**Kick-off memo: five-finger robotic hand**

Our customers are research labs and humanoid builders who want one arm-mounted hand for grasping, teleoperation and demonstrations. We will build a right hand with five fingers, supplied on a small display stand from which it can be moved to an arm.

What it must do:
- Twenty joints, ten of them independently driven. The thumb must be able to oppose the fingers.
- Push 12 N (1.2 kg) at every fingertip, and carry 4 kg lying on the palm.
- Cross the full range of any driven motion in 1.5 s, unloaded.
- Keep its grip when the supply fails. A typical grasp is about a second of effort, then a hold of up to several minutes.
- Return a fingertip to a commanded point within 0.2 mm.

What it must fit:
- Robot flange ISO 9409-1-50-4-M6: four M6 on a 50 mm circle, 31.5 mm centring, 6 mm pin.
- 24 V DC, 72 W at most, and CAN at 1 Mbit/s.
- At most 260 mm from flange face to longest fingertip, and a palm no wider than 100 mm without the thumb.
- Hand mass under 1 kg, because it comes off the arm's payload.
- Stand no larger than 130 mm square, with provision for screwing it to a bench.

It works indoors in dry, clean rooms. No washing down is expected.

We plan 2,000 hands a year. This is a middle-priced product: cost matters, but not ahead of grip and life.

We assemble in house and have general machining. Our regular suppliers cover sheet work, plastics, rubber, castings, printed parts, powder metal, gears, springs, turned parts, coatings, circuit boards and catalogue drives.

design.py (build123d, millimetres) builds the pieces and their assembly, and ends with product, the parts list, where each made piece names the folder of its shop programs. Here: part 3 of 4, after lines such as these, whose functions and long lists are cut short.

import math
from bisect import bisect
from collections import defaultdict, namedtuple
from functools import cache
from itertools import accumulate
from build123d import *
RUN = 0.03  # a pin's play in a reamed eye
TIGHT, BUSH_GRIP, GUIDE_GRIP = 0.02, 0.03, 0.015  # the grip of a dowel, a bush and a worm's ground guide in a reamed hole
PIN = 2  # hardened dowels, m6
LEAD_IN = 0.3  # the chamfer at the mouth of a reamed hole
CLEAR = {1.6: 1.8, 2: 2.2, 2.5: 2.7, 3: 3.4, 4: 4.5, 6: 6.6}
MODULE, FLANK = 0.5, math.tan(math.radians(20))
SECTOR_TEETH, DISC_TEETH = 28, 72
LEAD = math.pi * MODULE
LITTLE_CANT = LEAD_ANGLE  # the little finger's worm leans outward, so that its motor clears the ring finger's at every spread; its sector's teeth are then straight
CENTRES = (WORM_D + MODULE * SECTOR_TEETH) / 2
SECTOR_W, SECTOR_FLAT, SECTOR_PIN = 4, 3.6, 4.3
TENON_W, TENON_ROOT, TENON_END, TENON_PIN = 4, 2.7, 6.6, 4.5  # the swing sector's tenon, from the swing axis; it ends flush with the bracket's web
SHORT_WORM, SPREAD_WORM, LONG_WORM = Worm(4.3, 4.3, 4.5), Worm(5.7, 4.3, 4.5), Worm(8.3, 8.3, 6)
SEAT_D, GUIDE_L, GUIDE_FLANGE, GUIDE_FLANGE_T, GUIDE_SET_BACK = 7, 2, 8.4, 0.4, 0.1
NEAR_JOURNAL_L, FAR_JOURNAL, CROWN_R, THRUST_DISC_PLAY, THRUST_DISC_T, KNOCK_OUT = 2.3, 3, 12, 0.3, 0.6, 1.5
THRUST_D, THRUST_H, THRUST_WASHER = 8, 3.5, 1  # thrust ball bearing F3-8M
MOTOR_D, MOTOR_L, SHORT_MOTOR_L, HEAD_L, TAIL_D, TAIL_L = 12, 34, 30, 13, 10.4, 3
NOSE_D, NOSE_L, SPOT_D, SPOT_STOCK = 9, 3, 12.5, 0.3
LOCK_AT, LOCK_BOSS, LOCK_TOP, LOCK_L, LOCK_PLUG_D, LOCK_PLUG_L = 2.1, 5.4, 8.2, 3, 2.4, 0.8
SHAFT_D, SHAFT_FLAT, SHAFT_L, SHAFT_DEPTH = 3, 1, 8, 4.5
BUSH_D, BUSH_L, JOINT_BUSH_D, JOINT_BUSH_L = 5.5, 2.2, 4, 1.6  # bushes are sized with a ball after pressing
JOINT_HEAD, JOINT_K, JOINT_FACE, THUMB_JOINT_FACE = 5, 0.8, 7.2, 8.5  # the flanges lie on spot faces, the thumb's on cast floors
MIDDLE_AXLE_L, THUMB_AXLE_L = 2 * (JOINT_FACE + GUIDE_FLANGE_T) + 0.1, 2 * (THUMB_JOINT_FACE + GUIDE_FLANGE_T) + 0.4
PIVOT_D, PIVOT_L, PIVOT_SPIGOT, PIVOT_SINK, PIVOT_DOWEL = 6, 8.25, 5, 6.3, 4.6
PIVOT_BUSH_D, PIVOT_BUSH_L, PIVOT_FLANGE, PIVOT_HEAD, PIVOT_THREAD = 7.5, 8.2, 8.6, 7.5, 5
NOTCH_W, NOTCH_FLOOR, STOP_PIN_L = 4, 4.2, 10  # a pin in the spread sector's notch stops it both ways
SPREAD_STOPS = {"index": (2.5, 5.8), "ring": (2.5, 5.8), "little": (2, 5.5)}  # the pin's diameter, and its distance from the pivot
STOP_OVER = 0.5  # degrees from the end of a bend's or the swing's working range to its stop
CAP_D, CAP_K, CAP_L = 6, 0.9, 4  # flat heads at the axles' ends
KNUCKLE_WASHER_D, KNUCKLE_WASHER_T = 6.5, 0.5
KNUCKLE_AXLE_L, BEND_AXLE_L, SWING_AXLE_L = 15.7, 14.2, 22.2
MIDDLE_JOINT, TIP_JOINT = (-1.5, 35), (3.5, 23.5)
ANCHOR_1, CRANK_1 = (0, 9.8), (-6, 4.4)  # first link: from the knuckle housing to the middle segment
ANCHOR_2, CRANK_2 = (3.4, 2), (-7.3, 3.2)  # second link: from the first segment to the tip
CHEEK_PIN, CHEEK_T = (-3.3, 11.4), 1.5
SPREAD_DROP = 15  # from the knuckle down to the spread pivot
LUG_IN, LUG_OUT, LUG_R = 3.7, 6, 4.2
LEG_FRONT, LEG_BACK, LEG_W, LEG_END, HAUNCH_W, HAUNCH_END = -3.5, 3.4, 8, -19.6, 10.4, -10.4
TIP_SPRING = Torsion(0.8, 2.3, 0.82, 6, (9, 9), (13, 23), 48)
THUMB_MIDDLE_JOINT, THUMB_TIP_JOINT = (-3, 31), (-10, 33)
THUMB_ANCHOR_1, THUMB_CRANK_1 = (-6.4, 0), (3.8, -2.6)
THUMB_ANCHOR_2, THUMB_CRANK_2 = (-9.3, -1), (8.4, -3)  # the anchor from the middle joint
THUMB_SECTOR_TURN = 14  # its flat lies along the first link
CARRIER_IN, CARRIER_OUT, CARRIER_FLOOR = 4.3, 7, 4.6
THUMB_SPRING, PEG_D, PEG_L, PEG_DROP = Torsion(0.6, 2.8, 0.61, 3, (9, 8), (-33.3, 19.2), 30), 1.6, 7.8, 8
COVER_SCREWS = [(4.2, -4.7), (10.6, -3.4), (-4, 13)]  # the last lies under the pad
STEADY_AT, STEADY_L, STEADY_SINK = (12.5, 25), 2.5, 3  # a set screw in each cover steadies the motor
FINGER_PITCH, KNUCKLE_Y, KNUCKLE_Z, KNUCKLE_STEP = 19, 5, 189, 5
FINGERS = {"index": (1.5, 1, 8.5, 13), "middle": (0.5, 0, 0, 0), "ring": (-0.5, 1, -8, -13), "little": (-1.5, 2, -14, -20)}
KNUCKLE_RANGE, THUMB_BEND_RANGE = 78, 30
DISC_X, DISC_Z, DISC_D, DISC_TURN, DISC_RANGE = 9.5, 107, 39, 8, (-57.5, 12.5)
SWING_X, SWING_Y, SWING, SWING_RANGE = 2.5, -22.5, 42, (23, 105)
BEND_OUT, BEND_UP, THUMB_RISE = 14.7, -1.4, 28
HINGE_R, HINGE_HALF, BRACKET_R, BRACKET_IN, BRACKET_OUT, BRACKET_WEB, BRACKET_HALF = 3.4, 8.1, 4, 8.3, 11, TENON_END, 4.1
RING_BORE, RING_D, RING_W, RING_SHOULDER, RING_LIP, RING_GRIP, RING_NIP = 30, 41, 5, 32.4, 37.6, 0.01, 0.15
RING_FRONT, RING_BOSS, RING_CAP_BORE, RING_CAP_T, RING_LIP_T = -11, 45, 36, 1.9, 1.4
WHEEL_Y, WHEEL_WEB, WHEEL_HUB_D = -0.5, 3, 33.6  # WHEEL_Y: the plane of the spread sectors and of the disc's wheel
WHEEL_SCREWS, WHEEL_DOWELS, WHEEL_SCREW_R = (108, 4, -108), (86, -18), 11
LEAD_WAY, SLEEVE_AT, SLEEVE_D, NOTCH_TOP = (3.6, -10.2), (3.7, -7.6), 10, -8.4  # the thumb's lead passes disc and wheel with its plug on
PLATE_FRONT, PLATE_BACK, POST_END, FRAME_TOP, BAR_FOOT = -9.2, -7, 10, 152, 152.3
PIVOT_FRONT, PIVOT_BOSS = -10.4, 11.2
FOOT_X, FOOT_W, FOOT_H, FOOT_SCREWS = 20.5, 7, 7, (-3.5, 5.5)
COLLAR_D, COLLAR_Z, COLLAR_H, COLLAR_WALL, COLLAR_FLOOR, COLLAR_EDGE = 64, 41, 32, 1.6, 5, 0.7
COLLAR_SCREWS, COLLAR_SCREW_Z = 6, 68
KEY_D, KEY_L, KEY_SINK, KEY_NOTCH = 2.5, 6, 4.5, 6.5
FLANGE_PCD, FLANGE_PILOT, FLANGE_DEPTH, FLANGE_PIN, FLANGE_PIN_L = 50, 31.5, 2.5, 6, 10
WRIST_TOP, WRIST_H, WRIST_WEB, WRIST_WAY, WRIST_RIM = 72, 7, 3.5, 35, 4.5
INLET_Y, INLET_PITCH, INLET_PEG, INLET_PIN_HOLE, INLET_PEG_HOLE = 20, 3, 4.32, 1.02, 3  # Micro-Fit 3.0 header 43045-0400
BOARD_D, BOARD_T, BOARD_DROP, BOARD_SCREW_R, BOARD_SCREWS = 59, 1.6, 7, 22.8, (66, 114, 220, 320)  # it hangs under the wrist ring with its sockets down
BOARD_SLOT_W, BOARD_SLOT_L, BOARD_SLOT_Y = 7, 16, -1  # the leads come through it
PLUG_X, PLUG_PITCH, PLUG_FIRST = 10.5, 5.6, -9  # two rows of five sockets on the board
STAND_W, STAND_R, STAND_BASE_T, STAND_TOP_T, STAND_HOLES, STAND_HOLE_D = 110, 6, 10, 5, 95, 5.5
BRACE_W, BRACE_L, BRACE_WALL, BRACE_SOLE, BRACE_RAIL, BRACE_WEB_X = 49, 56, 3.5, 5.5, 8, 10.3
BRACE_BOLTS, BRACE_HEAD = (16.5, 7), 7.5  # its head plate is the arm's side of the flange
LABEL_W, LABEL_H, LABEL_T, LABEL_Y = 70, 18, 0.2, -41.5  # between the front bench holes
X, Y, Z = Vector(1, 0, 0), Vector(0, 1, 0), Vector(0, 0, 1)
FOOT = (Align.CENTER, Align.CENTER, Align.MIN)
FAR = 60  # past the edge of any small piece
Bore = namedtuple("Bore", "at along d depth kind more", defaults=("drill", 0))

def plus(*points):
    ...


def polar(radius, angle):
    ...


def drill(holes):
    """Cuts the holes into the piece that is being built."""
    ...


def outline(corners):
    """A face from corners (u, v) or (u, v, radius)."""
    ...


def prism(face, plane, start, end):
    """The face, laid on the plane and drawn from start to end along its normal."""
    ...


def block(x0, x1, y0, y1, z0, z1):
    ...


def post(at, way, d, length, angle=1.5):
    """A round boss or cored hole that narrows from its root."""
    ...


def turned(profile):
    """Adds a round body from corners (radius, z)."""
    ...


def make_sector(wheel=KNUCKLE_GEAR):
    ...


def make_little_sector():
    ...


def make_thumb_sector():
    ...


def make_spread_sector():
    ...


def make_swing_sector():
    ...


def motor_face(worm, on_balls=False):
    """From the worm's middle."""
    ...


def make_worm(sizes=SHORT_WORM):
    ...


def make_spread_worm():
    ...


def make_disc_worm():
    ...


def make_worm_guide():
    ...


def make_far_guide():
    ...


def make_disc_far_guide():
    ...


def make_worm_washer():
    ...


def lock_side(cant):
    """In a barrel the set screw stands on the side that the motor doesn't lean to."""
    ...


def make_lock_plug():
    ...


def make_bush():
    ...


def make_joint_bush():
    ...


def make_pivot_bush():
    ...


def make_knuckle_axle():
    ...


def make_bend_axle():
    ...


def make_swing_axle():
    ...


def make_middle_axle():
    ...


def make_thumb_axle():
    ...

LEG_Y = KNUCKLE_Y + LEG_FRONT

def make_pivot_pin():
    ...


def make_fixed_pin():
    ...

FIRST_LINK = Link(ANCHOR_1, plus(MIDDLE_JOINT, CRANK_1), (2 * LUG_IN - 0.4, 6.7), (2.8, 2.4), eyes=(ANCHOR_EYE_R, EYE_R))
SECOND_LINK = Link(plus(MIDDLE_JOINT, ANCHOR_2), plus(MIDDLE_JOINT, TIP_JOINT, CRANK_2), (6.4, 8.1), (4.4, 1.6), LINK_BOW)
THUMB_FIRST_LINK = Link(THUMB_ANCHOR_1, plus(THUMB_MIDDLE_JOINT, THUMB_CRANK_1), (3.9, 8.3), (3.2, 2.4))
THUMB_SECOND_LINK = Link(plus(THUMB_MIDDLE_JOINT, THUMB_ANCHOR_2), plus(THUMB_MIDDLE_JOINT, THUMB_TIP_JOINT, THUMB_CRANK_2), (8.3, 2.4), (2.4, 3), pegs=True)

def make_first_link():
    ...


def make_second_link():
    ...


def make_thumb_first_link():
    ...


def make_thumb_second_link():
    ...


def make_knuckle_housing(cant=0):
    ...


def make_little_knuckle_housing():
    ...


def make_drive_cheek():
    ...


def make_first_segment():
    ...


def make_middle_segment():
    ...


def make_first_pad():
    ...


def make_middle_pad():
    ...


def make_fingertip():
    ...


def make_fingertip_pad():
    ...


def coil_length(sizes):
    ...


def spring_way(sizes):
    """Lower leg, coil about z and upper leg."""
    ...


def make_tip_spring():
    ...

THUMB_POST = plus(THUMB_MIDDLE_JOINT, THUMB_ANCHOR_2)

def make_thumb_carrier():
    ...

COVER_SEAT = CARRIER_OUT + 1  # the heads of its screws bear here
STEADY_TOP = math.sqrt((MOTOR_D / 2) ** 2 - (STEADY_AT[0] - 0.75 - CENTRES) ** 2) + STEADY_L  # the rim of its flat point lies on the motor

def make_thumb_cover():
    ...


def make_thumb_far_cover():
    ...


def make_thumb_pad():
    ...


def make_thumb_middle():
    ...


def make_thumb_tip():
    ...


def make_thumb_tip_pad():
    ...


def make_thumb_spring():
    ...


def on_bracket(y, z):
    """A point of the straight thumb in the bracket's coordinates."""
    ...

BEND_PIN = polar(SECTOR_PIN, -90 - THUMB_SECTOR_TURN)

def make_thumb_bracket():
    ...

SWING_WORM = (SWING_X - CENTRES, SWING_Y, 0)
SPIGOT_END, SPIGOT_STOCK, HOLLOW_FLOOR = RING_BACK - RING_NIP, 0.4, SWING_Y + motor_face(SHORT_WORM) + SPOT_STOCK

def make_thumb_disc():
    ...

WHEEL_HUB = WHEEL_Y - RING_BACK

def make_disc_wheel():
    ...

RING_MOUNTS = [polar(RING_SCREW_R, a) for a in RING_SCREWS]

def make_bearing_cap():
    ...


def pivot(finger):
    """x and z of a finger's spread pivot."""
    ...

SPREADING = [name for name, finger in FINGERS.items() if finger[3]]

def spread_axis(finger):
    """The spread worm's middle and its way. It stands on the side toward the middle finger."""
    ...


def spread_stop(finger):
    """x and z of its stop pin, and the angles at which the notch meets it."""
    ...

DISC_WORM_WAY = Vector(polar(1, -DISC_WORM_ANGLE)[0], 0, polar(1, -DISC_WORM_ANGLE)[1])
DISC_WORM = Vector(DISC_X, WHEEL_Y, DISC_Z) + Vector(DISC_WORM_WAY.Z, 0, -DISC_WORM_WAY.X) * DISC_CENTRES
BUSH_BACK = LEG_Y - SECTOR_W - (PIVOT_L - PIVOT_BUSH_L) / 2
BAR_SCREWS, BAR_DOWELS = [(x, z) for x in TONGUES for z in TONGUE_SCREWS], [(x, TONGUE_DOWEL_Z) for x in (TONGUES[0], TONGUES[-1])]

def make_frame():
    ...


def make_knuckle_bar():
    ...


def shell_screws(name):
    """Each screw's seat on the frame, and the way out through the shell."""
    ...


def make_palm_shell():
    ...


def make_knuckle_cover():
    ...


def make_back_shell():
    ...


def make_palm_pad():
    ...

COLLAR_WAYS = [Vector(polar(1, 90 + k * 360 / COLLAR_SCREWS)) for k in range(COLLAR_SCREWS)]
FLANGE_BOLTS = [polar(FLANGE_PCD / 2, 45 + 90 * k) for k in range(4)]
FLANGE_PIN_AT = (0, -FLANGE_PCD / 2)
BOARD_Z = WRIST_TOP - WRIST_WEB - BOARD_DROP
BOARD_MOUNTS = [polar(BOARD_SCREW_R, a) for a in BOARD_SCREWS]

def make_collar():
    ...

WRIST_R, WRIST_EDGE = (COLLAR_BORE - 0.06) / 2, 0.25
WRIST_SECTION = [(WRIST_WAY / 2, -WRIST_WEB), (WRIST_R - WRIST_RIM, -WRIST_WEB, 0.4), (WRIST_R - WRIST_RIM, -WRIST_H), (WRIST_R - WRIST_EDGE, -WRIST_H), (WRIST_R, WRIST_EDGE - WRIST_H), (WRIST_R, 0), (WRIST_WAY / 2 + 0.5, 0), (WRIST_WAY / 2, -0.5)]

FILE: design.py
WRIST_RADIALS = [Bore(way * WRIST_R + Z * (COLLAR_SCREW_Z - WRIST_TOP), -way, 2, WRIST_RIM + 2, "tap", WRIST_RIM + 1) for way in COLLAR_WAYS]
WRIST_KEY = Bore((WRIST_R, 0, COLLAR_SCREW_Z - WRIST_TOP), -X, KEY_D - TIGHT, KEY_SINK + 0.5, "ream", KEY_D + 2 * LEAD_IN)
WRIST_HOLES = [Bore((side * FOOT_X, y, -WRIST_WEB), Z, CLEAR[3], WRIST_WEB + 1) for side in (1, -1) for y in FOOT_SCREWS]
WRIST_THREADS = [Bore((*at, -WRIST_WEB), Z, 2.5, WRIST_WEB + 2, "tap", WRIST_WEB + 1) for at in BOARD_MOUNTS]


def make_wrist_ring():
    with BuildPart() as ring:
        turned(WRIST_SECTION)
        drill([*WRIST_RADIALS, WRIST_KEY, *WRIST_HOLES, *WRIST_THREADS])
    return ring.part


INLET_PINS = [(side * INLET_PITCH / 2, INLET_Y - row * INLET_PITCH) for row in (0, 1) for side in (-1, 1)]
PLUGS = [(side * PLUG_X, PLUG_FIRST + k * PLUG_PITCH) for side in (-1, 1) for k in range(5)]


def make_board():
    with BuildPart() as board:
        with BuildSketch():
            Circle(BOARD_D / 2)
            with Locations(*BOARD_MOUNTS):
                Circle(CLEAR[2.5] / 2, mode=Mode.SUBTRACT)
            with Locations(*INLET_PINS):
                Circle(INLET_PIN_HOLE / 2, mode=Mode.SUBTRACT)
            with Locations((0, INLET_Y + INLET_PEG)):
                Circle(INLET_PEG_HOLE / 2, mode=Mode.SUBTRACT)
            with Locations((0, BOARD_SLOT_Y)):
                SlotOverall(BOARD_SLOT_L, BOARD_SLOT_W, rotation=90, mode=Mode.SUBTRACT)
        extrude(amount=BOARD_T)
    return board.part


STAND_CORNERS = [(x * STAND_HOLES / 2, y * STAND_HOLES / 2) for x in (1, -1) for y in (1, -1)]
BRACE_FEET = [(x * BRACE_BOLTS[0], y * BRACE_BOLTS[1]) for x in (1, -1) for y in (1, -1)]
STAND_CHAMFER, STAND_SINK = 1, 9.4


def stand_holes(thickness, sink=0):
    return [*[Bore((*at, 0), Z, STAND_HOLE_D, thickness + 1) for at in STAND_CORNERS], *[Bore((*at, 0), Z, CLEAR[4], thickness + 1, "drill", sink) for at in BRACE_FEET]]


def make_stand_base():
    with BuildPart() as base:
        with BuildSketch():
            RectangleRounded(STAND_W + 2 * STAND_CHAMFER, STAND_W + 2 * STAND_CHAMFER, STAND_R + STAND_CHAMFER)
        extrude(amount=STAND_BASE_T)
        chamfer(base.faces().sort_by(Axis.Z)[-1].edges(), STAND_CHAMFER)
        drill(stand_holes(STAND_BASE_T, STAND_SINK))
    return base.part


def make_stand_top():
    with BuildPart() as top:
        with BuildSketch():
            RectangleRounded(STAND_W, STAND_W, STAND_R)
        extrude(amount=STAND_TOP_T)
        drill(stand_holes(STAND_TOP_T))
    return top.part


BRACE_H = COLLAR_Z - STAND_BASE_T - STAND_TOP_T
BRACE_ROUND = COLLAR_D - 1.4  # the head plate's corners
BRACE_RECESS, BRACE_NOTCH = FLANGE_DEPTH + 0.5, FLANGE_PIN_L - COLLAR_FLOOR + 0.5  # their depths
BRACE_TOP_HOLES = [Bore((*at, BRACE_H), -Z, 6, BRACE_HEAD + 3.2, "tap", BRACE_HEAD + 2.1) for at in FLANGE_BOLTS]
BRACE_HOLES = [Bore((*at, 0), Z, 4, BRACE_SOLE + 2.8, "tap", BRACE_SOLE + 1.6) for at in BRACE_FEET]


def brace_section():
    """The extrusion: two soles with their rails, three webs and the head plate."""
    w, t, x, under_head = BRACE_W / 2, BRACE_WALL, BRACE_WEB_X, BRACE_H - BRACE_HEAD
    half = [(t / 2, 0), (t / 2, under_head), (x - t / 2, under_head), (x - t / 2, 0), (w, 0), (w, BRACE_RAIL), (w - t, BRACE_RAIL), (w - t, BRACE_SOLE), (x + t / 2, BRACE_SOLE), (x + t / 2, under_head), (w, under_head), (w, BRACE_H)]
    return [*half, *[(-u, v) for u, v in half[::-1]]]

def make_stand_bracket():
    with BuildPart() as brace:
        extrude(Plane.XZ * outline(brace_section()), BRACE_L / 2, both=True)
        with BuildSketch(Plane.XY.offset(BRACE_H - BRACE_HEAD)):
            Rectangle(2 * FAR, 2 * FAR)
            Circle(BRACE_ROUND / 2, mode=Mode.SUBTRACT)
        extrude(amount=BRACE_HEAD, mode=Mode.SUBTRACT)
        with BuildSketch(Plane.XY.offset(BRACE_H)), Locations(plus(FLANGE_PIN_AT, (0, -FLANGE_PIN / 2))):
            SlotCenterToCenter(FLANGE_PIN, FLANGE_PIN + RUN, rotation=90)
        extrude(amount=-BRACE_NOTCH, mode=Mode.SUBTRACT)
        drill([Bore((0, 0, BRACE_H), -Z, FLANGE_PILOT, BRACE_RECESS, "flat", FLANGE_PILOT + 1), *BRACE_TOP_HOLES, *BRACE_HOLES])
    return brace.part


# ---------------------------------------------------------------- bought pieces
HEADS = {"ISO4762": {2: (3.8, 2, 1.5), 2.5: (4.5, 2.5, 2), 3: (5.5, 3, 2.5), 6: (10, 6, 5)}, "ISO10642": {2: (4.5, 1.24, 1.3), 4: (9, 2.48, 2.5)}, "ISO7045": {1.6: (3.2, 1.3, 0)}}  # diameter, height, key
SLEEVE_L = 15
LEAD_D, OUTLET_R = 1.4, 3.8  # a motor's six-core lead, and where it leaves the tail
SOCKET, SOCKET_POCKET, PLUG_TOP = (8, 2.9, 4.25), (7, 2, 3.5), 6.3  # JST SH, six poles, upright
INLET, INLET_BACK, INLET_TAIL = (9.65, 9.91, 7.37), 0.99, 3.18  # the header's body, how far it reaches behind its first pins, and their length


def shank(d, length):
    return [(0, -length), (0.38 * d, -length), (d / 2, 0.12 * d - length)]


def key_socket_room(top, key, depth):
    """A hexagon socket; without a key, a cross recess."""
    sections = [[polar(key / math.sqrt(3), 60 * k) for k in range(6)]] if key else [[(-u, -v), (u, -v), (u, v), (-u, v)] for u, v in ((0.85, 0.2), (0.2, 0.85))]
    return [prism(outline(corners), Plane.XY, top - depth, top) for corners in sections]


def make_screw(standard, d, length):
    head, k, key = HEADS[standard][d]
    r = head / 2
    top = {"ISO4762": [(d / 2, 0), (r, 0), (r, 0.9 * k), (r - 0.1 * k, k), (0, k)], "ISO10642": [(d / 2, d / 2 - r), (r, 0), (0, 0)],
           "ISO7045": [(d / 2, 0), (r, 0), (r, k, 0.55 * k), (0, k)]}[standard]
    with BuildPart() as screw:
        turned(shank(d, length) + top)
        add(key_socket_room(top[-1][1], key, 0.6 * k), mode=Mode.SUBTRACT)
    return screw.part


def make_low_screw(d, length, head, k, key):
    with BuildPart() as screw:
        turned([*shank(d, length), (d / 2, 0), (head / 2, 0), (head / 2, k - 0.25), (head / 2 - 0.25, k), (0, k)])
        add(key_socket_room(k, key, 0.8 * k), mode=Mode.SUBTRACT)
    return screw.part


def make_set_screw(d, length, key):
    with BuildPart() as screw:
        turned([*shank(d, length), (d / 2, 0), (0, 0)])
        add(key_socket_room(0, key, 0.4 * d), mode=Mode.SUBTRACT)
    return screw.part


def make_dowel(length, d=PIN):
    lead = 0.175 * d
    with BuildPart() as dowel:
        with Locations((0, 0, lead)):
            Cylinder(d / 2, length - lead, align=FOOT)
        fillet(dowel.edges().sort_by(Axis.Z)[-1], 0.08 * d)  # the end that is struck
        Cone(d / 2 - lead * math.tan(math.radians(15)), d / 2, lead, align=FOOT)
    return dowel.part


def make_thrust_disc(worm):
    with BuildPart() as disc:
        Cylinder((worm.far_seat - THRUST_DISC_PLAY) / 2, THRUST_DISC_T, align=FOOT)
    return disc.part


def make_sleeve(bore, d, length, edge=0.1):
    with BuildPart() as sleeve:
        Cylinder(d / 2, length, align=FOOT)
        Cylinder(bore / 2, length, align=FOOT, mode=Mode.SUBTRACT)
        chamfer(sleeve.edges().filter_by(GeomType.CIRCLE), edge)
    return sleeve.part


def make_gear_motor(length=MOTOR_L):
    """Nose, planetary head, coreless motor and encoder, from its face toward -z. The tail's cap turns, so that its lead is pointed after the nose is locked."""
    r, tail = MOTOR_D / 2, TAIL_L - length
    with BuildPart() as case:
        turned([(0, -2), (SHAFT_D / 2 + 0.02, -2), (SHAFT_D / 2 + 0.02, NOSE_L), (NOSE_D / 2 - 0.3, NOSE_L), (NOSE_D / 2, NOSE_L - 0.3), (NOSE_D / 2, 0), (r - 0.1, 0), (r, -0.1), (r, 0.15 - HEAD_L),
                (r - 0.15, -HEAD_L), (r, -0.15 - HEAD_L), (r, tail + 0.3), (r - 0.3, tail), (TAIL_D / 2, tail), (TAIL_D / 2, 0.4 - length), (TAIL_D / 2 - 0.4, -length), (0, -length)])
        add(block(OUTLET_R - LEAD_D, r, -LEAD_D, LEAD_D, -length, 1.5 - length), mode=Mode.SUBTRACT)
    return case.part


def make_motor_shaft(length=SHAFT_L):
    with BuildPart() as shaft:
        r = (SHAFT_D - TIGHT) / 2
        turned([(0, -1.9), (r, -1.9), (r, length - 0.3), (r - 0.3, length), (0, length)])
        add(block(SHAFT_FLAT - TIGHT / 2, FAR, -FAR, FAR, length - SHAFT_DEPTH + 0.1, FAR), mode=Mode.SUBTRACT)
    return shaft.part


def make_stand_label():
    with BuildPart() as label:
        with BuildSketch():
            RectangleRounded(LABEL_W, LABEL_H, 2)
        extrude(amount=LABEL_T)
    return label.part


def make_lead_socket():
    with BuildPart() as socket:
        Box(*SOCKET, align=FOOT)
        with Locations((0, 0, SOCKET[2] - SOCKET_POCKET[2])):
            Box(*SOCKET_POCKET, align=FOOT, mode=Mode.SUBTRACT)
        add(block(-0.4, 0.4, 0.6, 1.2, 0, SOCKET[2]))  # its key
    return socket.part


def make_lead_plug():
    with BuildPart() as plug:
        with Locations((0, 0, SOCKET[2] - SOCKET_POCKET[2])):
            Box(SOCKET_POCKET[0] + TIGHT, SOCKET_POCKET[1] + TIGHT, SOCKET_POCKET[2], align=FOOT)
        add(block(-0.45, 0.45, 0.55, 1.2, 0, SOCKET[2]), mode=Mode.SUBTRACT)
        with Locations((0, 0, SOCKET[2])):
            Box(SOCKET[0], SOCKET[1], PLUG_TOP - SOCKET[2], align=FOOT)
    return plug.part


def make_supply_socket():
    """Four square wells, a catch for the plug's latch, a peg and four bent pins."""
    wide, deep, high = INLET
    back = INLET_Y - INLET_BACK
    with BuildPart() as socket:
        add(block(-wide / 2, wide / 2, back, back + deep, 0, high))
        add(prism(outline([(back + deep, high), (back + deep - 2, high + 1.4), (back + deep - 2.8, high + 1.4), (back + deep - 2.8, high)]), Plane.YZ, -0.7, 0.7))
        add(post((0, INLET_Y + INLET_PEG, 0), -Z, INLET_PEG_HOLE - 0.1, 3))
        for x, y in INLET_PINS:
            z = (high - INLET_PITCH) / 2 + INLET_Y - y
            add([block(x - 0.32, x + 0.32, y - 0.32, y + 0.32, -INLET_TAIL, z), block(x - 0.32, x + 0.32, y - 0.32, INLET_Y + 0.32, z - 0.32, z + 0.32)])
            add(block(x - 1.3, x + 1.3, back + 3, back + deep, z - 1.3, z + 1.3), mode=Mode.SUBTRACT)
    return socket.part


# ---------------------------------------------------------------- the hand, put together
PLACES, BODIES = defaultdict(list), defaultdict(list, palm=[])
JOINS, JOINTS, LOOPS, COUPLES, DRIVES, STOPS, SPRINGS, OUTLETS = [], [], [], [], [], [], [], {}
SIDEWAYS = Plane.YZ.location  # z along the joints' axes, x to the back
FLIP = Rot(180, 0, 0)
OUT = 25  # a move that clears a small assembly
# The motors (32 ohm, 0.5 mH) run free at 32,000 rpm and give 3.2 mN m at a mean 0.45 A, the shorter ones 2.4: a short-time rating, for a grasp takes a second and the worm then holds it without current.
# Meshes and guides are packed with MoS2 grease. At a friction coefficient of 0.16 a worm passes 0.27 of the torque while it thrusts on balls or on its crown, and 0.21 on its washer.
# For each kind of gear motor: its length, its head's ratio and N m; rated and peak N m at the joint, the peak at a mean 0.5 A; its worm, and whether that thrusts on balls
Motor = namedtuple("Motor", "length ratio torque rated peak worm on_balls")
MOTOR_RPM = 32000
MOTORS = {"": Motor(MOTOR_L, 103, 0.24, 1.8, 2, SHORT_WORM, True), "Spread ": Motor(SHORT_MOTOR_L, 231, 0.34, 1.8, 2, SPREAD_WORM, False), "Swing ": Motor(MOTOR_L, 103, 0.24, 1.8, 2, SHORT_WORM, False),
          "Thumb ": Motor(SHORT_MOTOR_L, 243, 0.36, 2.6, 3, SHORT_WORM, True), "Disc ": Motor(MOTOR_L, 44, 0.11, 2, 2.2, LONG_WORM, False)}
Stage = namedtuple("Stage", "worm copies ratio motor")


def at(point, x=0):
    return Pos(x, *point)


def spot(place, point=(0, 0, 0)):
    return (place * Pos(point)).position


def heading(place, way):
    return spot(place, way) - place.position


def facing(point, way):
    return Plane(point, z_dir=way).location


def link_place(link):
    return at(link.anchor) * Rot(math.degrees(math.atan2(link.anchor[0] - link.crank[0], link.crank[1] - link.anchor[1])), 0, 0)


def put(steps, copies, *moves, **more):
    """One step of the assembly; moves: the way out from its place."""
    way = {"path": [list(move) for move in moves]} if len(moves) > 1 else {"from": list(moves[0].normalized()), "travel": moves[0].length} if moves else {}
    steps.append({"put": copies, **way, **more})


def put_group(steps, name, group, *moves, **more):
    steps.append({"group": name, "steps": group})
    put(steps, ["@" + name], *moves, **more)


def copy_of(piece, body, place, *joins):
    PLACES[piece].append(place)
    name = f"{piece}-{len(PLACES[piece])}"
    BODIES[body].append(name)
    JOINS.extend([name, other, kind] for other, kind in joins)
    return name


def fit(steps, piece, body, place, *moves, joins=()):
    """One copy in a step of its own; moves: in the piece's own axes."""
    name = copy_of(piece, body, place, *joins)
    put(steps, [name], *[heading(place, move) for move in moves])
    return name


def dowel(steps, length, body, place, *tight_in):
    return fit(steps, f"Dowel {length}", body, place * SIDEWAYS * Pos(0, 0, -length / 2), Z * OUT, joins=[(other, "press") for other in tight_in])


def both_sides(steps, piece, body, place, x):
    for side in (Location(), FLIP):
        fit(steps, piece, body, place * SIDEWAYS * side * Pos(0, 0, x), Z * 10)


def bushes(steps, piece, body, place, x, casting):
    """Pressed in from both sides by a stepped mandrel, until their outer ends stand at x."""
    for side in (Location(), FLIP):
        fit(steps, piece, body, place * SIDEWAYS * side * Pos(0, 0, -x), -Z * 10, joins=[(casting, "press")])


def axle(steps, piece, length, body, place, screw="Cap screw", joins=(), washer=False):
    """From the +z side, with its screw from the other."""
    fit(steps, piece, body, place * Pos(0, 0, length / 2), Z * (length + 5), joins=joins)
    if washer:
        fit(steps, "Knuckle washer", body, place * FLIP * Pos(0, 0, length / 2), Z * 10)
    fit(steps, screw, body, place * FLIP * Pos(0, 0, length / 2 + KNUCKLE_WASHER_T * washer), Z * 10)


def stop(joint, angle, *between):
    STOPS.append({"joint": joint, "at": angle, "between": list(between)})


def torsion_spring(steps, piece, sizes, pin, lower_body, upper_body):
    """Its legs push the coil forward against the pin."""
    coil = pin * SIDEWAYS * Pos(PIN / 2 + sizes.wire / 2 - sizes.radius, 0, -coil_length(sizes) / 2) * Rot(0, 0, sizes.leans[0])
    copy, (lower, _, upper) = copy_of(piece, lower_body, coil), spring_way(sizes)
    put(steps, [copy], heading(pin, Z * OUT))
    SPRINGS.append({"copy": copy, "from": [lower_body, list(spot(coil, lower @ 0))], "to": [upper_body, list(spot(coil, upper @ 1))]})


def hinge(name, on, place, axis=X, span=None):
    """Each body is named for the joint that moves it."""
    JOINTS.append({"name": name, "type": "hinge", "on": on, "moves": name, "at": list(place.position), "axis": list(heading(place, axis)), **({"range": list(span)} if span else {})})


def coupler(name, link, on, closes, place):
    hinge(name, on, place * at(link.anchor))
    LOOPS.append({"between": [name, closes], "at": list((place * at(link.crank)).position), "axis": list(heading(place, X))})


def worm_stage(steps, joint, housing, casting, wheel, centre, way, outlet, lock, kind="", aside=()):
    """Thrust disc, guide, worm, guide, washer and gear motor in one bore, and the motor's lock. The worm is turned so that its thread lies in a gap of the wheel; a spread's is screwed in through its sector."""
    sizes, name, axis, reach = MOTORS[kind], f"{joint} worm", heading(wheel, Z), (centre - wheel.position).normalized()
    teeth, far_kind, worm_kind = DISC_TEETH if kind == "Disc " else SECTOR_TEETH, kind * (sizes.worm == LONG_WORM), kind * (sizes.worm != SHORT_WORM)
    rate, back, (near, far, _) = -math.copysign(teeth, axis.cross(reach).dot(way)), motor_face(sizes.worm, sizes.on_balls), sizes.worm
    seat = Plane(centre, x_dir=reach, z_dir=way).location * Rot(0, 0, rate * -reach.get_signed_angle(heading(wheel, X), -axis))
    face = Plane(centre - way * back, x_dir=outlet, z_dir=way).location
    moves = (way * -(back + far + GUIDE_L + 0.8), *aside)
    along = lambda z: seat * Pos(0, 0, z)
    put(steps, [copy_of(f"{far_kind}thrust disc".capitalize(), housing, along(far + GUIDE_L - THRUST_DISC_T))], *moves)
    put(steps, [copy_of(f"{far_kind}far guide".capitalize(), housing, along(far), (casting, "press"))], *moves)
    worm = copy_of(f"{worm_kind}worm".capitalize(), name, seat)
    put(steps, [worm], *moves, **({"lead": LEAD, "at": list(centre)} if kind == "Spread " else {}))
    put(steps, [copy_of("Worm guide", housing, along(-near - GUIDE_SET_BACK - GUIDE_L), (casting, "press"))], *moves)
    if sizes.on_balls:
        put(steps, [copy_of("Thrust bearing seat", housing, along(-near - NEAR_JOURNAL_L - THRUST_H)), copy_of("Thrust bearing washer", name, along(-near - NEAR_JOURNAL_L - THRUST_WASHER))], *moves)
    put(steps, [copy_of("Worm washer", housing, along(NOSE_L - back))], *moves)
    motor = [copy_of(f"{kind}gear motor".capitalize(), housing, face), copy_of(f"{kind}motor shaft".capitalize(), name, along(-back))]
    put(steps, motor, way * -(SHAFT_L + THRUST_H * sizes.on_balls + 1), *aside)
    plug = facing(spot(face, (0, 0, LOCK_AT)) + lock * (NOSE_D / 2), lock)
    fit(steps, "Lock plug", housing, plug, Z * 10)
    fit(steps, "Lock screw", housing, plug * Pos(0, 0, LOCK_PLUG_L + LOCK_L), Z * 10)
    hinge(name, housing, seat, Z)
    OUTLETS[joint] = (housing, spot(face, (OUTLET_R, 0, 0.8 - sizes.length)))
    return Stage(worm, motor, axis * rate, sizes)


def driven(name, on, place, axis, span, stage, wheel, walks=False):
    """walks: the worm rides on the moving link, round a wheel that stands still."""
    hinge(name, on, place, axis, span)
    ratio = round(stage.ratio.dot(heading(place, axis))) * (-1 if walks else 1)
    speed = round(6 * MOTOR_RPM / stage.motor.ratio / abs(ratio))
    COUPLES.append({"follows": f"{name} worm", "drive": name, "ratio": ratio, "between": [stage.worm, wheel]})
    DRIVES.append({"joint": name, "by": stage.copies, "rated": stage.motor.rated, "peak": stage.motor.peak, "speed": speed, "brake": False})


def spread_place(finger):
    x, z = pivot(finger)
    return Pos(x, KNUCKLE_Y, z) * Rot(0, FINGERS[finger][2], 0)


def spread_sector_place(finger):
    return spread_place(finger) * Plane((0, WHEEL_Y - KNUCKLE_Y, 0), x_dir=X * -math.copysign(1, FINGERS[finger][3]), z_dir=Y * math.copysign(1, FINGERS[finger][3])).location


def build_leg(finger, root):
    """The knuckle housing with what is pressed into it; gives the steps, the housing and its spread sector."""
    steps, knuckle = [], spread_place(finger) * Pos(0, 0, SPREAD_DROP)
    housing = fit(steps, "Little knuckle housing" if finger == "little" else "Knuckle housing", root, knuckle)
    bushes(steps, "Bush", root, knuckle, LUG_OUT - 0.05, housing)
    sector = [fit(steps, "Spread sector", root, spread_sector_place(finger), Z * -math.copysign(OUT, FINGERS[finger][3]))] if finger in SPREADING else []
    shoulder = spread_place(finger) * facing((0, LEG_FRONT - SECTOR_W * len(sector), 0), Y)
    fit(steps, "Pivot pin" if sector else "Fixed pin", root, shoulder, -Z * OUT, joins=[(other, "press") for other in (housing, *sector)])
    dowel(steps, 10, root, spread_place(finger) * Pos(0, LEG_FRONT + 1.1, PIVOT_DOWEL) * Rot(0, 0, -90), housing)
    return steps, housing, sector


def build_finger(finger):
    """One module with its bend drive; gives its steps, its spread sector and the place of its tip."""
    root = f"{finger} spread" if finger in SPREADING else "palm"
    first, middle, tip, link_1, link_2 = (f"{finger} {part}" for part in ("knuckle", "middle", "tip", "first link", "second link"))
    knuckle = spread_place(finger) * Pos(0, 0, SPREAD_DROP)
    second = knuckle * at(MIDDLE_JOINT)
    third = second * at(TIP_JOINT)
    steps, housing, spread_sector = build_leg(finger, root)
    cant = LITTLE_CANT * (finger == "little")
    worm = knuckle * Pos(0, CENTRES, 0) * Rot(0, cant, 0)
    stage = worm_stage(steps, first, root, housing, knuckle * SIDEWAYS, worm.position, heading(worm, Z), heading(worm, X * -math.copysign(1, FINGERS[finger][0])), heading(knuckle, lock_side(cant)))
    link = fit(steps, "First link", link_1, knuckle * link_place(FIRST_LINK), Z * OUT)
    dowel(steps, 12, root, knuckle * at(ANCHOR_1), housing)

    pack = []
    sector = fit(pack, "Little sector" if cant else "Sector", first, knuckle * SIDEWAYS)
    cheeks = [fit(pack, "Drive cheek", first, knuckle * SIDEWAYS * Pos(0, 0, z), Z * math.copysign(10, z)) for z in (SECTOR_W / 2, -SECTOR_W / 2 - CHEEK_T)]
    dowel(pack, 7, first, knuckle * at((0, SECTOR_PIN)), *cheeks)
    put_group(steps, f"{finger} sector", pack, heading(knuckle, -Y * OUT))

    bushed = []
    first_segment = fit(bushed, "First segment", first, knuckle)
    bushes(bushed, "Joint bush", first, second, JOINT_FACE + GUIDE_FLANGE_T, first_segment)
    put_group(steps, f"{finger} first segment", bushed, heading(knuckle, (0, -17, 53)))
    axle(steps, "Knuckle axle", KNUCKLE_AXLE_L, first, knuckle * SIDEWAYS, "Joint screw", washer=True)
    dowel(steps, 15, first, knuckle * at(CHEEK_PIN), first_segment)
    middle_segment = fit(steps, "Middle segment", middle, second, Z * OUT)
    axle(steps, "Middle axle", MIDDLE_AXLE_L, middle, second * SIDEWAYS, "Joint screw", [(middle_segment, "press")])
    dowel(steps, 10, middle, second * at(CRANK_1), middle_segment)
    fit(steps, "Second link", link_2, knuckle * link_place(SECOND_LINK), Z * 35)
    dowel(steps, 15, first, second * at(ANCHOR_2), first_segment)
    torsion_spring(steps, "Tip spring", TIP_SPRING, third, middle, tip)
    fingertip = fit(steps, "Fingertip", tip, third, Z * OUT)
    dowel(steps, 15, tip, third, fingertip)
    dowel(steps, 12, tip, third * at(CRANK_2), fingertip)
    fit(steps, "First pad", first, knuckle, -Y * OUT, joins=[(first_segment, "glue")])
    fit(steps, "Middle pad", middle, second, -Y * OUT, joins=[(middle_segment, "glue")])
    fit(steps, "Fingertip pad", tip, third, -Y * OUT, joins=[(fingertip, "glue")])

    driven(first, root, knuckle, X, (-STOP_OVER, KNUCKLE_RANGE), stage, sector)
    stop(first, -STOP_OVER, cheeks[0], link)
    hinge(middle, first, second)
    hinge(tip, middle, third)
    coupler(link_1, FIRST_LINK, root, middle, knuckle)
    coupler(link_2, SECOND_LINK, first, tip, knuckle)
    return steps, spread_sector, third


DISC = Pos(DISC_X, 0, DISC_Z) * Rot(0, DISC_TURN, 0)
WHEEL = DISC * Pos(0, WHEEL_Y, 0) * Plane.XZ.location
SWING_AXIS = DISC * Pos(SWING_X, SWING_Y, 0)
BRACKET = SWING_AXIS * Rot(0, 0, -SWING) * Plane((0, 0, 0), x_dir=-Y, z_dir=X).location
SWING_WHEEL = BRACKET * Plane((0, 0, 0), x_dir=-Z, z_dir=Y).location
THUMB = BRACKET * at(on_bracket(0, 0)) * Rot(THUMB_RISE, 0, 0)
THUMB_MIDDLE = THUMB * at(THUMB_MIDDLE_JOINT)
THUMB_END = THUMB_MIDDLE * at(THUMB_TIP_JOINT)
BOARD = Pos(0, 0, BOARD_Z) * Rot(0, 180, 0)


def build_thumb():
    """From the bracket to the tip; gives the steps, the bracket and the swing sector."""
    steps, base, middle, tip = [], "thumb bend", "thumb middle", "thumb tip"
    bracket = fit(steps, "Thumb bracket", "thumb swing", BRACKET)
    bushes(steps, "Bush", "thumb swing", BRACKET * Rot(0, 0, 90), BRACKET_OUT - 0.2, bracket)
    swing_sector = fit(steps, "Swing sector", "thumb swing", SWING_WHEEL, X * OUT, joins=[(bracket, "press")])
    dowel(steps, 8, "thumb swing", BRACKET * at((0, TENON_PIN)), bracket)
    wheel = THUMB * Rot(-THUMB_SECTOR_TURN, 0, 0) * SIDEWAYS * FLIP
    sector = fit(steps, "Thumb sector", "thumb swing", wheel, heading(wheel.inverse() * BRACKET, Z * OUT))
    dowel(steps, 8, "thumb swing", THUMB * at(BEND_PIN), bracket)
    fit(steps, "Thumb first link", "thumb first link", THUMB * link_place(THUMB_FIRST_LINK), Z * OUT)
    dowel(steps, 8, "thumb swing", THUMB * at(THUMB_ANCHOR_1), bracket)

    drive = []
    carrier = fit(drive, "Thumb carrier", base, THUMB)
    bushes(drive, "Bush", base, THUMB, CARRIER_IN + 0.1 + BUSH_L, carrier)
    stage = worm_stage(drive, base, base, carrier, wheel, spot(THUMB, (0, CENTRES, 0)), heading(THUMB, -Z), heading(THUMB, -X), heading(THUMB, lock_side(0)), "Thumb ")
    put_group(steps, "thumb drive", drive, heading(THUMB, Y * 35))
    axle(steps, "Bend axle", BEND_AXLE_L, "thumb swing", THUMB * SIDEWAYS)
    fit(steps, "Thumb second link", "thumb second link", THUMB * link_place(THUMB_SECOND_LINK), Z * OUT)
    dowel(steps, 12, base, THUMB * at(THUMB_POST), carrier)
    bushed = []
    segment = fit(bushed, "Thumb middle", middle, THUMB_MIDDLE)
    bushes(bushed, "Joint bush", middle, THUMB_MIDDLE, THUMB_JOINT_FACE + GUIDE_FLANGE_T, segment)
    put_group(steps, "thumb middle segment", bushed, heading(THUMB_MIDDLE, Z * 45))
    axle(steps, "Thumb axle", THUMB_AXLE_L, base, THUMB_MIDDLE * SIDEWAYS * FLIP, "Joint screw", [(carrier, "press")])
    dowel(steps, 20, middle, THUMB_MIDDLE * at(THUMB_CRANK_1), segment)
    for side in (1, -1):
        beside = side * (THUMB_SECOND_LINK.heads[1] + coil_length(THUMB_SPRING) + THUMB_SPRING.wire + 0.1) / 2
        torsion_spring(steps, "Thumb spring", THUMB_SPRING, THUMB_END * at(THUMB_CRANK_2, beside), "thumb second link", tip)
    end = fit(steps, "Thumb tip", tip, THUMB_END, Z * OUT)
    dowel(steps, 15, tip, THUMB_END, end)
    dowel(steps, 15, tip, THUMB_END * at(THUMB_CRANK_2), end)
    covers = [fit(steps, piece, base, THUMB, X * side * OUT) for piece, side in (("Thumb cover", 1), ("Thumb far cover", -1))]
    for point in COVER_SCREWS:
        both_sides(steps, "Cover screw", base, THUMB * at(point), COVER_SEAT)
    both_sides(steps, "Steady screw", base, THUMB * at(STEADY_AT), STEADY_TOP)
    fit(steps, "Thumb pad", base, THUMB, -Y * OUT, joins=[(cover, "glue") for cover in covers])
    fit(steps, "Thumb tip pad", tip, THUMB_END, -Y * OUT, joins=[(end, "glue")])

    driven(base, "thumb swing", THUMB, X, (-STOP_OVER, THUMB_BEND_RANGE), stage, sector, walks=True)
    stop(base, -STOP_OVER, carrier, bracket)
    hinge(middle, base, THUMB_MIDDLE)
    hinge(tip, middle, THUMB_END)
    coupler("thumb first link", THUMB_FIRST_LINK, "thumb swing", middle, THUMB)
    coupler("thumb second link", THUMB_SECOND_LINK, base, tip, THUMB)
    return steps, bracket, swing_sector


def build_disc():
    """The disc with the swing drive, and the thumb hung on it; gives the steps and the disc."""
    steps, span = [], (SWING_RANGE[0] - SWING, SWING_RANGE[1] + STOP_OVER - SWING)
    disc = fit(steps, "Thumb disc", "thumb disc", DISC)
    stage = worm_stage(steps, "thumb swing", "thumb disc", disc, SWING_WHEEL, spot(DISC, SWING_WORM), -Y, heading(DISC, X), heading(DISC, -X), "Swing ")
    thumb, bracket, sector = build_thumb()
    put_group(steps, "thumb", thumb, heading(DISC, X * 1.5), heading(BRACKET, Z * OUT))
    axle(steps, "Swing axle", SWING_AXLE_L, "thumb disc", SWING_AXIS * FLIP, joins=[(disc, "glue")])
    driven("thumb swing", "thumb disc", SWING_AXIS, -Z, span, stage, sector)
    stop("thumb swing", span[1], bracket, disc)
    return steps, disc


def build_bar():
    """The knuckle bar with the four fingers, and then the spread drives, since a throated sector can't slide into its worm; gives the steps and the places of the fingertips."""
    steps, tips, sectors = [], {}, {}
    bar = fit(steps, "Knuckle bar", "palm", Location())
    for x, z in BAR_DOWELS:
        fit(steps, "Dowel 7", "palm", facing((x, PLATE_FRONT + 0.2, z), Y), -Z * 10, joins=[(bar, "press")])
    pins = {}
    for finger in SPREADING:
        (x, z), (u, v) = pivot(finger), spread_stop(finger)[0]
        fit(steps, "Pivot bush", "palm", facing((x, BUSH_BACK, z), -Y), -Z * OUT, joins=[(bar, "press")])
        pins[finger] = fit(steps, "Dowel 10" if SPREAD_STOPS[finger][0] == PIN else "Stop pin", "palm", facing((u, LEG_Y - 0.3 - STOP_PIN_L, v), Y), Z * OUT, joins=[(bar, "press")])
    for finger in FINGERS:
        (module, sectors[finger], tips[finger]), (x, z) = build_finger(finger), pivot(finger)
        body, y = (f"{finger} spread", LEG_Y - SECTOR_W - PIVOT_L) if finger in SPREADING else ("palm", PIVOT_FRONT)
        put_group(steps, f"{finger} finger", module, Y * 45)
        fit(steps, "Pivot screw", body, facing((x, y, z), -Y), Z * OUT)
    for finger in SPREADING:
        body, span = f"{finger} spread", [round(end - FINGERS[finger][2], 1) for end in spread_stop(finger)[1]]
        stage = worm_stage(steps, body, "palm", bar, spread_sector_place(finger), *spread_axis(finger), Y, Y, "Spread ", [-Z * 30])
        driven(body, "palm", spread_place(finger), Y, span, stage, *sectors[finger])
        for end in span:
            stop(body, end, *sectors[finger], pins[finger])
    return steps, tips


def mount_board(steps):
    """Under the wrist ring, so that the leads are plugged in in the open before the collar goes on."""
    populated, face = [], BOARD * Pos(0, 0, BOARD_T)
    put(steps, [copy_of("Board spacer", "palm", Pos(*point, BOARD_Z)) for point in BOARD_MOUNTS], -Z * OUT)
    board = fit(populated, "Board", "palm", BOARD)
    fit(populated, "Supply socket", "palm", face, Z * 10, joins=[(board, "solder")])
    seats = [face * Pos(point) for point in PLUGS]
    sockets = [copy_of("Lead socket", "palm", seat, (board, "solder")) for seat in seats]
    put(populated, sockets, -Z * 10)
    put_group(steps, "board", populated, -Z * OUT)
    put(steps, [copy_of("Board screw", "palm", face * Pos(point)) for point in BOARD_MOUNTS], -Z * OUT)
    put(steps, [copy_of("Lead plug", "palm", seat, (socket, "press")) for seat, socket in zip(seats, sockets)], -Z * OUT)


def build_stand():
    """The stand with the empty collar bolted to it, as it would be to an arm."""
    steps, foot, pinned = [], Pos(0, 0, COLLAR_Z), []
    fit(steps, "Stand bracket", "palm", Pos(0, 0, STAND_BASE_T + STAND_TOP_T))
    top = fit(steps, "Stand top", "palm", Pos(0, 0, STAND_BASE_T), -Z * 10)
    fit(steps, "Stand base", "palm", Location(), -Z * 10)
    put(steps, [copy_of("Stand screw", "palm", Pos(*point, 0.2) * FLIP) for point in BRACE_FEET], -Z * OUT)
    collar = fit(pinned, "Collar", "palm", foot)
    fit(pinned, "Flange pin", "palm", foot * Pos(*FLANGE_PIN_AT, COLLAR_FLOOR) * FLIP, Z * 10, joins=[(collar, "press")])
    put_group(steps, "collar", pinned, Z * 10)
    for point in FLANGE_BOLTS:
        fit(steps, "Flange screw", "palm", foot * Pos(*point, COLLAR_FLOOR), Z * 8, Vector(point).normalized() * -0.3, Z * 37)
    fit(steps, "Stand label", "palm", Pos(0, LABEL_Y, STAND_BASE_T + STAND_TOP_T), Z * 10, joins=[(top, "glue")])
    return steps


def mount_shell(steps, piece, name):
    way = shell_screws(name)[0][1]
    shell = fit(steps, piece, "palm", Location(), way * 40)
    put(steps, [copy_of("Shell screw", "palm", facing(point + way * 1.5, way)) for point, way in shell_screws(name)], way * 30)
    return shell


def build_hand():
    """Gives all steps, and the places of the fingertips."""
    steps, ring = [], facing((DISC_X, RING_FRONT, DISC_Z), Y)
    frame = fit(steps, "Frame", "palm", Location())
    rings = [copy_of("Disc bearing outer ring", "palm", ring, (frame, "press")), copy_of("Disc bearing inner ring", "thumb disc", ring)]
    put(steps, rings, -Y * 30)
    front = Pos(DISC_X, RING_FRONT, DISC_Z) * Plane.XZ.location
    cap = fit(steps, "Bearing cap", "palm", front, Z * OUT)
    put(steps, [copy_of("Shell screw", "palm", front * Pos(*point, RING_CAP_T)) for point in RING_MOUNTS], -Y * OUT)
    disc_stage = worm_stage(steps, "thumb disc", "palm", frame, WHEEL, DISC_WORM, DISC_WORM_WAY, Y, Y, "Disc ", [Y * 30])
    bar, tips = build_bar()
    put_group(steps, "bar", bar, Y * 40)
    put(steps, [copy_of("Bar screw", "palm", facing((x, PLATE_FRONT, z), -Y)) for x, z in BAR_SCREWS], -Y * OUT)

    fronts = [mount_shell(steps, "Palm shell", "palm"), mount_shell(steps, "Knuckle cover", "cover")]
    pinned = []
    wheel = fit(pinned, "Disc wheel", "thumb disc", WHEEL)
    for angle in WHEEL_DOWELS:
        fit(pinned, "Dowel 7", "thumb disc", WHEEL * Pos(*polar(WHEEL_SCREW_R, angle), WHEEL_HUB - WHEEL_WEB), -Z * 15, joins=[(wheel, "press")])
    put_group(steps, "wheel", pinned, (WHEEL.position - DISC_WORM).normalized() * 2.1 * MODULE, Y * 35)
    thumb, disc = build_disc()
    JOINS.append([disc, rings[1], "press"])
    put_group(steps, "disc", thumb, -Y * 55)
    put(steps, [copy_of("Wheel screw", "thumb disc", WHEEL * Pos(*polar(WHEEL_SCREW_R, a), WHEEL_HUB - WHEEL_WEB) * FLIP) for a in WHEEL_SCREWS], Y * 35)
    fit(steps, "Lead sleeve", "thumb disc", WHEEL * Pos(*SLEEVE_AT, WHEEL_Y - HOLLOW_FLOOR - SLEEVE_L), -Z * 35, joins=[(wheel, "glue")])
    driven("thumb disc", "palm", DISC, Y, DISC_RANGE, disc_stage, wheel)
    for end in DISC_RANGE:
        stop("thumb disc", end, disc, cap)

    keyed = []
    wrist = fit(keyed, "Wrist ring", "palm", Pos(0, 0, WRIST_TOP))
    fit(keyed, "Key pin", "palm", facing((WRIST_R - KEY_SINK + KEY_L, 0, COLLAR_SCREW_Z), -X), -Z * 10, joins=[(wrist, "press")])
    put_group(steps, "wrist ring", keyed, -Z * 15)
    put(steps, [copy_of("Foot screw", "palm", Pos(0, 0, WRIST_TOP) * Pos(hole.at) * FLIP) for hole in WRIST_HOLES], -Z * OUT)
    mount_board(steps)
    mount_shell(steps, "Back shell", "back")
    fit(steps, "Palm pad", "palm", Location(), -Y * 12, -X * 80, joins=[(shell, "glue") for shell in fronts])
    put_group(steps, "stand", build_stand(), -Z * 35)
    for way in COLLAR_WAYS:
        fit(steps, "Collar screw", "palm", facing(way * (COLLAR_D / 2 - 0.06) + Z * COLLAR_SCREW_Z, way), Z * 15)
    return steps, tips

def lead(joint, plug, *way):
    """A motor's lead from its tail, through the board's slot and up into its plug. way: points in the palm, or (body, point)."""
    end = spot(BOARD, (*PLUGS[plug], BOARD_T + PLUG_TOP))
    x, y = math.copysign(LEAD_D + 0.1, end.X), BOARD_SLOT_Y + (plug % 5 - 2) * 2 * LEAD_D
    stops = [OUTLETS[joint], *[(p[0], Vector(p[1])) if len(p) == 2 else ("palm", Vector(p)) for p in way], ("palm", Vector(x, y, BOARD_Z + 1))]
    chords = [(b - a).normalized() for (_, a), (_, b) in zip(stops, stops[1:])]
    ways = [(a + b).normalized() for a, b in zip(chords, chords[1:])]
    ways = [chords[0] * (2 * chords[0].dot(ways[0])) - ways[0], *ways, -Z]
    down = Vector(x, y, end.Z)
    stops += [("palm", point) for point in (down, (down + end) / 2 - Z * (end - down).length / 2, end)]
    ways += [-Z, (end - down).normalized(), Z]
    return {"d": LEAD_D, "finish": "light grey plastic", "through": [[body, list(point), list(way)] for (body, point), way in zip(stops, ways)]}


if __name__ == "__main__":
    order, tips = build_hand()
    knuckle_housing = make_knuckle_housing()
    sector = make_sector()
    spread_sector = make_spread_sector()
    worm = make_worm()
    spread_worm = make_spread_worm()
    bush = make_bush()
    joint_bush = make_joint_bush()
    pivot_bush = make_pivot_bush()
    pivot_pin = make_pivot_pin()
    knuckle_axle = make_knuckle_axle()
    middle_axle = make_middle_axle()
    tip_spring = make_tip_spring()
    thumb_spring = make_thumb_spring()
    drive_cheek = make_drive_cheek()
    first_link = make_first_link()
    second_link = make_second_link()
    first_segment = make_first_segment()
    middle_segment = make_middle_segment()
    fingertip = make_fingertip()
    first_pad = make_first_pad()
    middle_pad = make_middle_pad()
    fingertip_pad = make_fingertip_pad()
    gear_motor = make_gear_motor()
    motor_shaft = make_motor_shaft(SHAFT_L + THRUST_H)
    spread_gear_motor = make_gear_motor(SHORT_MOTOR_L)
    spread_motor_shaft = make_motor_shaft()
    worm_guide = make_worm_guide()
    far_guide = make_far_guide()
    worm_washer = make_worm_washer()
    lock_plug = make_lock_plug()
    lock_screw = make_set_screw(3, LOCK_L, 1.5)
    thrust_disc = make_thrust_disc(SHORT_WORM)
    thrust_bearing_seat = make_sleeve(SHAFT_D + 0.2, THRUST_D, THRUST_H - THRUST_WASHER - RUN)
    thrust_bearing_washer = make_sleeve(SHAFT_D, THRUST_D - 0.2, THRUST_WASHER)
    stop_pin = make_dowel(STOP_PIN_L, SPREAD_STOPS["index"][0])
    dowel_7 = make_dowel(7)
    dowel_8 = make_dowel(8)
    dowel_10 = make_dowel(10)
    dowel_12 = make_dowel(12)
    dowel_15 = make_dowel(15)
    dowel_20 = make_dowel(20)
    joint_screw = make_low_screw(2, CAP_L, JOINT_HEAD, JOINT_K, 1.5)
    knuckle_washer = make_sleeve(CLEAR[2], KNUCKLE_WASHER_D, KNUCKLE_WASHER_T)
    pivot_screw = make_low_screw(3, PIVOT_THREAD, PIVOT_HEAD, CAP_K, 2)
    cap_screw = make_low_screw(2, CAP_L, CAP_D, CAP_K, 1.5)
    cover_screw = make_screw("ISO7045", 1.6, 3)
    steady_screw = make_set_screw(2, STEADY_L, 0.9)
    shell_screw = make_screw("ISO4762", 2, 6)
    wheel_screw = make_screw("ISO4762", 2, 8)
    bar_screw = make_screw("ISO4762", 2.5, 8)
    foot_screw = make_screw("ISO4762", 3, 10)
    collar_screw = make_screw("ISO10642", 2, 6)
    board_screw = make_screw("ISO4762", 2.5, 12)
    flange_screw = make_screw("ISO4762", 6, 12)
    stand_screw = make_screw("ISO10642", 4, 20)
    lead_sleeve = make_sleeve(SLEEVE_D - 1, SLEEVE_D, SLEEVE_L)
    board_spacer = make_sleeve(CLEAR[2.5], 5, BOARD_DROP, 0.2)
    lead_socket = make_lead_socket()
    lead_plug = make_lead_plug()
    assembly = Compound(children=[
        PLACES["Frame"][0] * make_frame(),  # Frame-1
        PLACES["Knuckle bar"][0] * make_knuckle_bar(),  # Knuckle bar-1
        PLACES["Palm shell"][0] * make_palm_shell(),  # Palm shell-1
        PLACES["Knuckle cover"][0] * make_knuckle_cover(),  # Knuckle cover-1
        PLACES["Back shell"][0] * make_back_shell(),  # Back shell-1
        PLACES["Palm pad"][0] * make_palm_pad(),  # Palm pad-1
        PLACES["Collar"][0] * make_collar(),  # Collar-1
        PLACES["Wrist ring"][0] * make_wrist_ring(),  # Wrist ring-1
        PLACES["Board"][0] * make_board(),  # Board-1
        PLACES["Stand bracket"][0] * make_stand_bracket(),  # Stand bracket-1
        PLACES["Stand top"][0] * make_stand_top(),  # Stand top-1
        PLACES["Stand base"][0] * make_stand_base(),  # Stand base-1
        *[place * knuckle_housing for place in PLACES["Knuckle housing"]],  # Knuckle housing
        PLACES["Little knuckle housing"][0] * make_little_knuckle_housing(),  # Little knuckle housing-1
        *[place * sector for place in PLACES["Sector"]],  # Sector
        *[place * spread_sector for place in PLACES["Spread sector"]],  # Spread sector
        PLACES["Little sector"][0] * make_little_sector(),  # Little sector-1
        PLACES["Swing sector"][0] * make_swing_sector(),  # Swing sector-1
        PLACES["Thumb sector"][0] * make_thumb_sector(),  # Thumb sector-1
        *[place * worm for place in PLACES["Worm"]],  # Worm
        *[place * spread_worm for place in PLACES["Spread worm"]],  # Spread worm
        PLACES["Disc worm"][0] * make_disc_worm(),  # Disc worm-1
        *[place * worm_guide for place in PLACES["Worm guide"]],  # Worm guide
        *[place * far_guide for place in PLACES["Far guide"]],  # Far guide
        PLACES["Disc far guide"][0] * make_disc_far_guide(),  # Disc far guide-1
        *[place * worm_washer for place in PLACES["Worm washer"]],  # Worm washer
        *[place * lock_plug for place in PLACES["Lock plug"]],  # Lock plug
        *[place * bush for place in PLACES["Bush"]],  # Bush
        *[place * joint_bush for place in PLACES["Joint bush"]],  # Joint bush
        *[place * pivot_bush for place in PLACES["Pivot bush"]],  # Pivot bush
        *[place * pivot_pin for place in PLACES["Pivot pin"]],  # Pivot pin
        PLACES["Fixed pin"][0] * make_fixed_pin(),  # Fixed pin-1
        *[place * knuckle_axle for place in PLACES["Knuckle axle"]],  # Knuckle axle
        *[place * middle_axle for place in PLACES["Middle axle"]],  # Middle axle
        PLACES["Thumb axle"][0] * make_thumb_axle(),  # Thumb axle-1
        PLACES["Bend axle"][0] * make_bend_axle(),  # Bend axle-1
        PLACES["Swing axle"][0] * make_swing_axle(),  # Swing axle-1
        *[place * drive_cheek for place in PLACES["Drive cheek"]],  # Drive cheek
        *[place * first_link for place in PLACES["First link"]],  # First link
        *[place * second_link for place in PLACES["Second link"]],  # Second link
        *[place * first_segment for place in PLACES["First segment"]],  # First segment
        *[place * middle_segment for place in PLACES["Middle segment"]],  # Middle segment
        *[place * fingertip for place in PLACES["Fingertip"]],  # Fingertip
        *[place * first_pad for place in PLACES["First pad"]],  # First pad
        *[place * middle_pad for place in PLACES["Middle pad"]],  # Middle pad
        *[place * fingertip_pad for place in PLACES["Fingertip pad"]],  # Fingertip pad
        *[place * tip_spring for place in PLACES["Tip spring"]],  # Tip spring
        PLACES["Thumb disc"][0] * make_thumb_disc(),  # Thumb disc-1
        PLACES["Disc wheel"][0] * make_disc_wheel(),  # Disc wheel-1
        PLACES["Bearing cap"][0] * make_bearing_cap(),  # Bearing cap-1
        PLACES["Thumb bracket"][0] * make_thumb_bracket(),  # Thumb bracket-1
        PLACES["Thumb carrier"][0] * make_thumb_carrier(),  # Thumb carrier-1
        PLACES["Thumb cover"][0] * make_thumb_cover(),  # Thumb cover-1
        PLACES["Thumb far cover"][0] * make_thumb_far_cover(),  # Thumb far cover-1
        PLACES["Thumb pad"][0] * make_thumb_pad(),  # Thumb pad-1
        PLACES["Thumb middle"][0] * make_thumb_middle(),  # Thumb middle-1
        PLACES["Thumb tip"][0] * make_thumb_tip(),  # Thumb tip-1
        PLACES["Thumb tip pad"][0] * make_thumb_tip_pad(),  # Thumb tip pad-1
        PLACES["Thumb first link"][0] * make_thumb_first_link(),  # Thumb first link-1
        PLACES["Thumb second link"][0] * make_thumb_second_link(),  # Thumb second link-1
        *[place * thumb_spring for place in PLACES["Thumb spring"]],  # Thumb spring
        *[place * gear_motor for place in PLACES["Gear motor"]],  # Gear motor
        *[place * motor_shaft for place in PLACES["Motor shaft"]],  # Motor shaft
        *[place * spread_gear_motor for place in PLACES["Spread gear motor"]],  # Spread gear motor
        *[place * spread_motor_shaft for place in PLACES["Spread motor shaft"]],  # Spread motor shaft
        PLACES["Swing gear motor"][0] * make_gear_motor(),  # Swing gear motor-1
        PLACES["Swing motor shaft"][0] * make_motor_shaft(),  # Swing motor shaft-1
        PLACES["Thumb gear motor"][0] * make_gear_motor(SHORT_MOTOR_L),  # Thumb gear motor-1
        PLACES["Thumb motor shaft"][0] * make_motor_shaft(SHAFT_L + THRUST_H),  # Thumb motor shaft-1
        PLACES["Disc gear motor"][0] * make_gear_motor(),  # Disc gear motor-1
        PLACES["Disc motor shaft"][0] * make_motor_shaft(),  # Disc motor shaft-1
        *[place * thrust_disc for place in PLACES["Thrust disc"]],  # Thrust disc
        PLACES["Disc thrust disc"][0] * make_thrust_disc(LONG_WORM),  # Disc thrust disc-1
        *[place * thrust_bearing_seat for place in PLACES["Thrust bearing seat"]],  # Thrust bearing seat
        *[place * thrust_bearing_washer for place in PLACES["Thrust bearing washer"]],  # Thrust bearing washer
        PLACES["Disc bearing outer ring"][0] * make_sleeve((RING_BORE + RING_D) / 2, RING_D, RING_W, 0.2),  # Disc bearing outer ring-1
        PLACES["Disc bearing inner ring"][0] * make_sleeve(RING_BORE, (RING_BORE + RING_D) / 2 - 0.1, RING_W, 0.2),  # Disc bearing inner ring-1
        *[place * dowel_7 for place in PLACES["Dowel 7"]],  # Dowel 7
        *[place * dowel_8 for place in PLACES["Dowel 8"]],  # Dowel 8
        *[place * dowel_10 for place in PLACES["Dowel 10"]],  # Dowel 10
        *[place * dowel_12 for place in PLACES["Dowel 12"]],  # Dowel 12
        *[place * dowel_15 for place in PLACES["Dowel 15"]],  # Dowel 15
        *[place * dowel_20 for place in PLACES["Dowel 20"]],  # Dowel 20
        *[place * stop_pin for place in PLACES["Stop pin"]],  # Stop pin
        PLACES["Key pin"][0] * make_dowel(KEY_L, KEY_D),  # Key pin-1
        PLACES["Flange pin"][0] * make_dowel(FLANGE_PIN_L, FLANGE_PIN),  # Flange pin-1
        *[place * joint_screw for place in PLACES["Joint screw"]],  # Joint screw
        *[place * knuckle_washer for place in PLACES["Knuckle washer"]],  # Knuckle washer
        *[place * pivot_screw for place in PLACES["Pivot screw"]],  # Pivot screw
        *[place * cap_screw for place in PLACES["Cap screw"]],  # Cap screw
        *[place * lock_screw for place in PLACES["Lock screw"]],  # Lock screw
        *[place * wheel_screw for place in PLACES["Wheel screw"]],  # Wheel screw
        *[place * bar_screw for place in PLACES["Bar screw"]],  # Bar screw
        *[place * steady_screw for place in PLACES["Steady screw"]],  # Steady screw
        *[place * cover_screw for place in PLACES["Cover screw"]],  # Cover screw
        *[place * shell_screw for place in PLACES["Shell screw"]],  # Shell screw
        *[place * foot_screw for place in PLACES["Foot screw"]],  # Foot screw
        *[place * collar_screw for place in PLACES["Collar screw"]],  # Collar screw
        *[place * board_screw for place in PLACES["Board screw"]],  # Board screw
        *[place * flange_screw for place in PLACES["Flange screw"]],  # Flange screw
        *[place * stand_screw for place in PLACES["Stand screw"]],  # Stand screw
        *[place * lead_sleeve for place in PLACES["Lead sleeve"]],  # Lead sleeve
        *[place * board_spacer for place in PLACES["Board spacer"]],  # Board spacer
        *[place * lead_socket for place in PLACES["Lead socket"]],  # Lead socket
        *[place * lead_plug for place in PLACES["Lead plug"]],  # Lead plug
        PLACES["Supply socket"][0] * make_supply_socket(),  # Supply socket-1
        PLACES["Stand label"][0] * make_stand_label(),  # Stand label-1
    ])
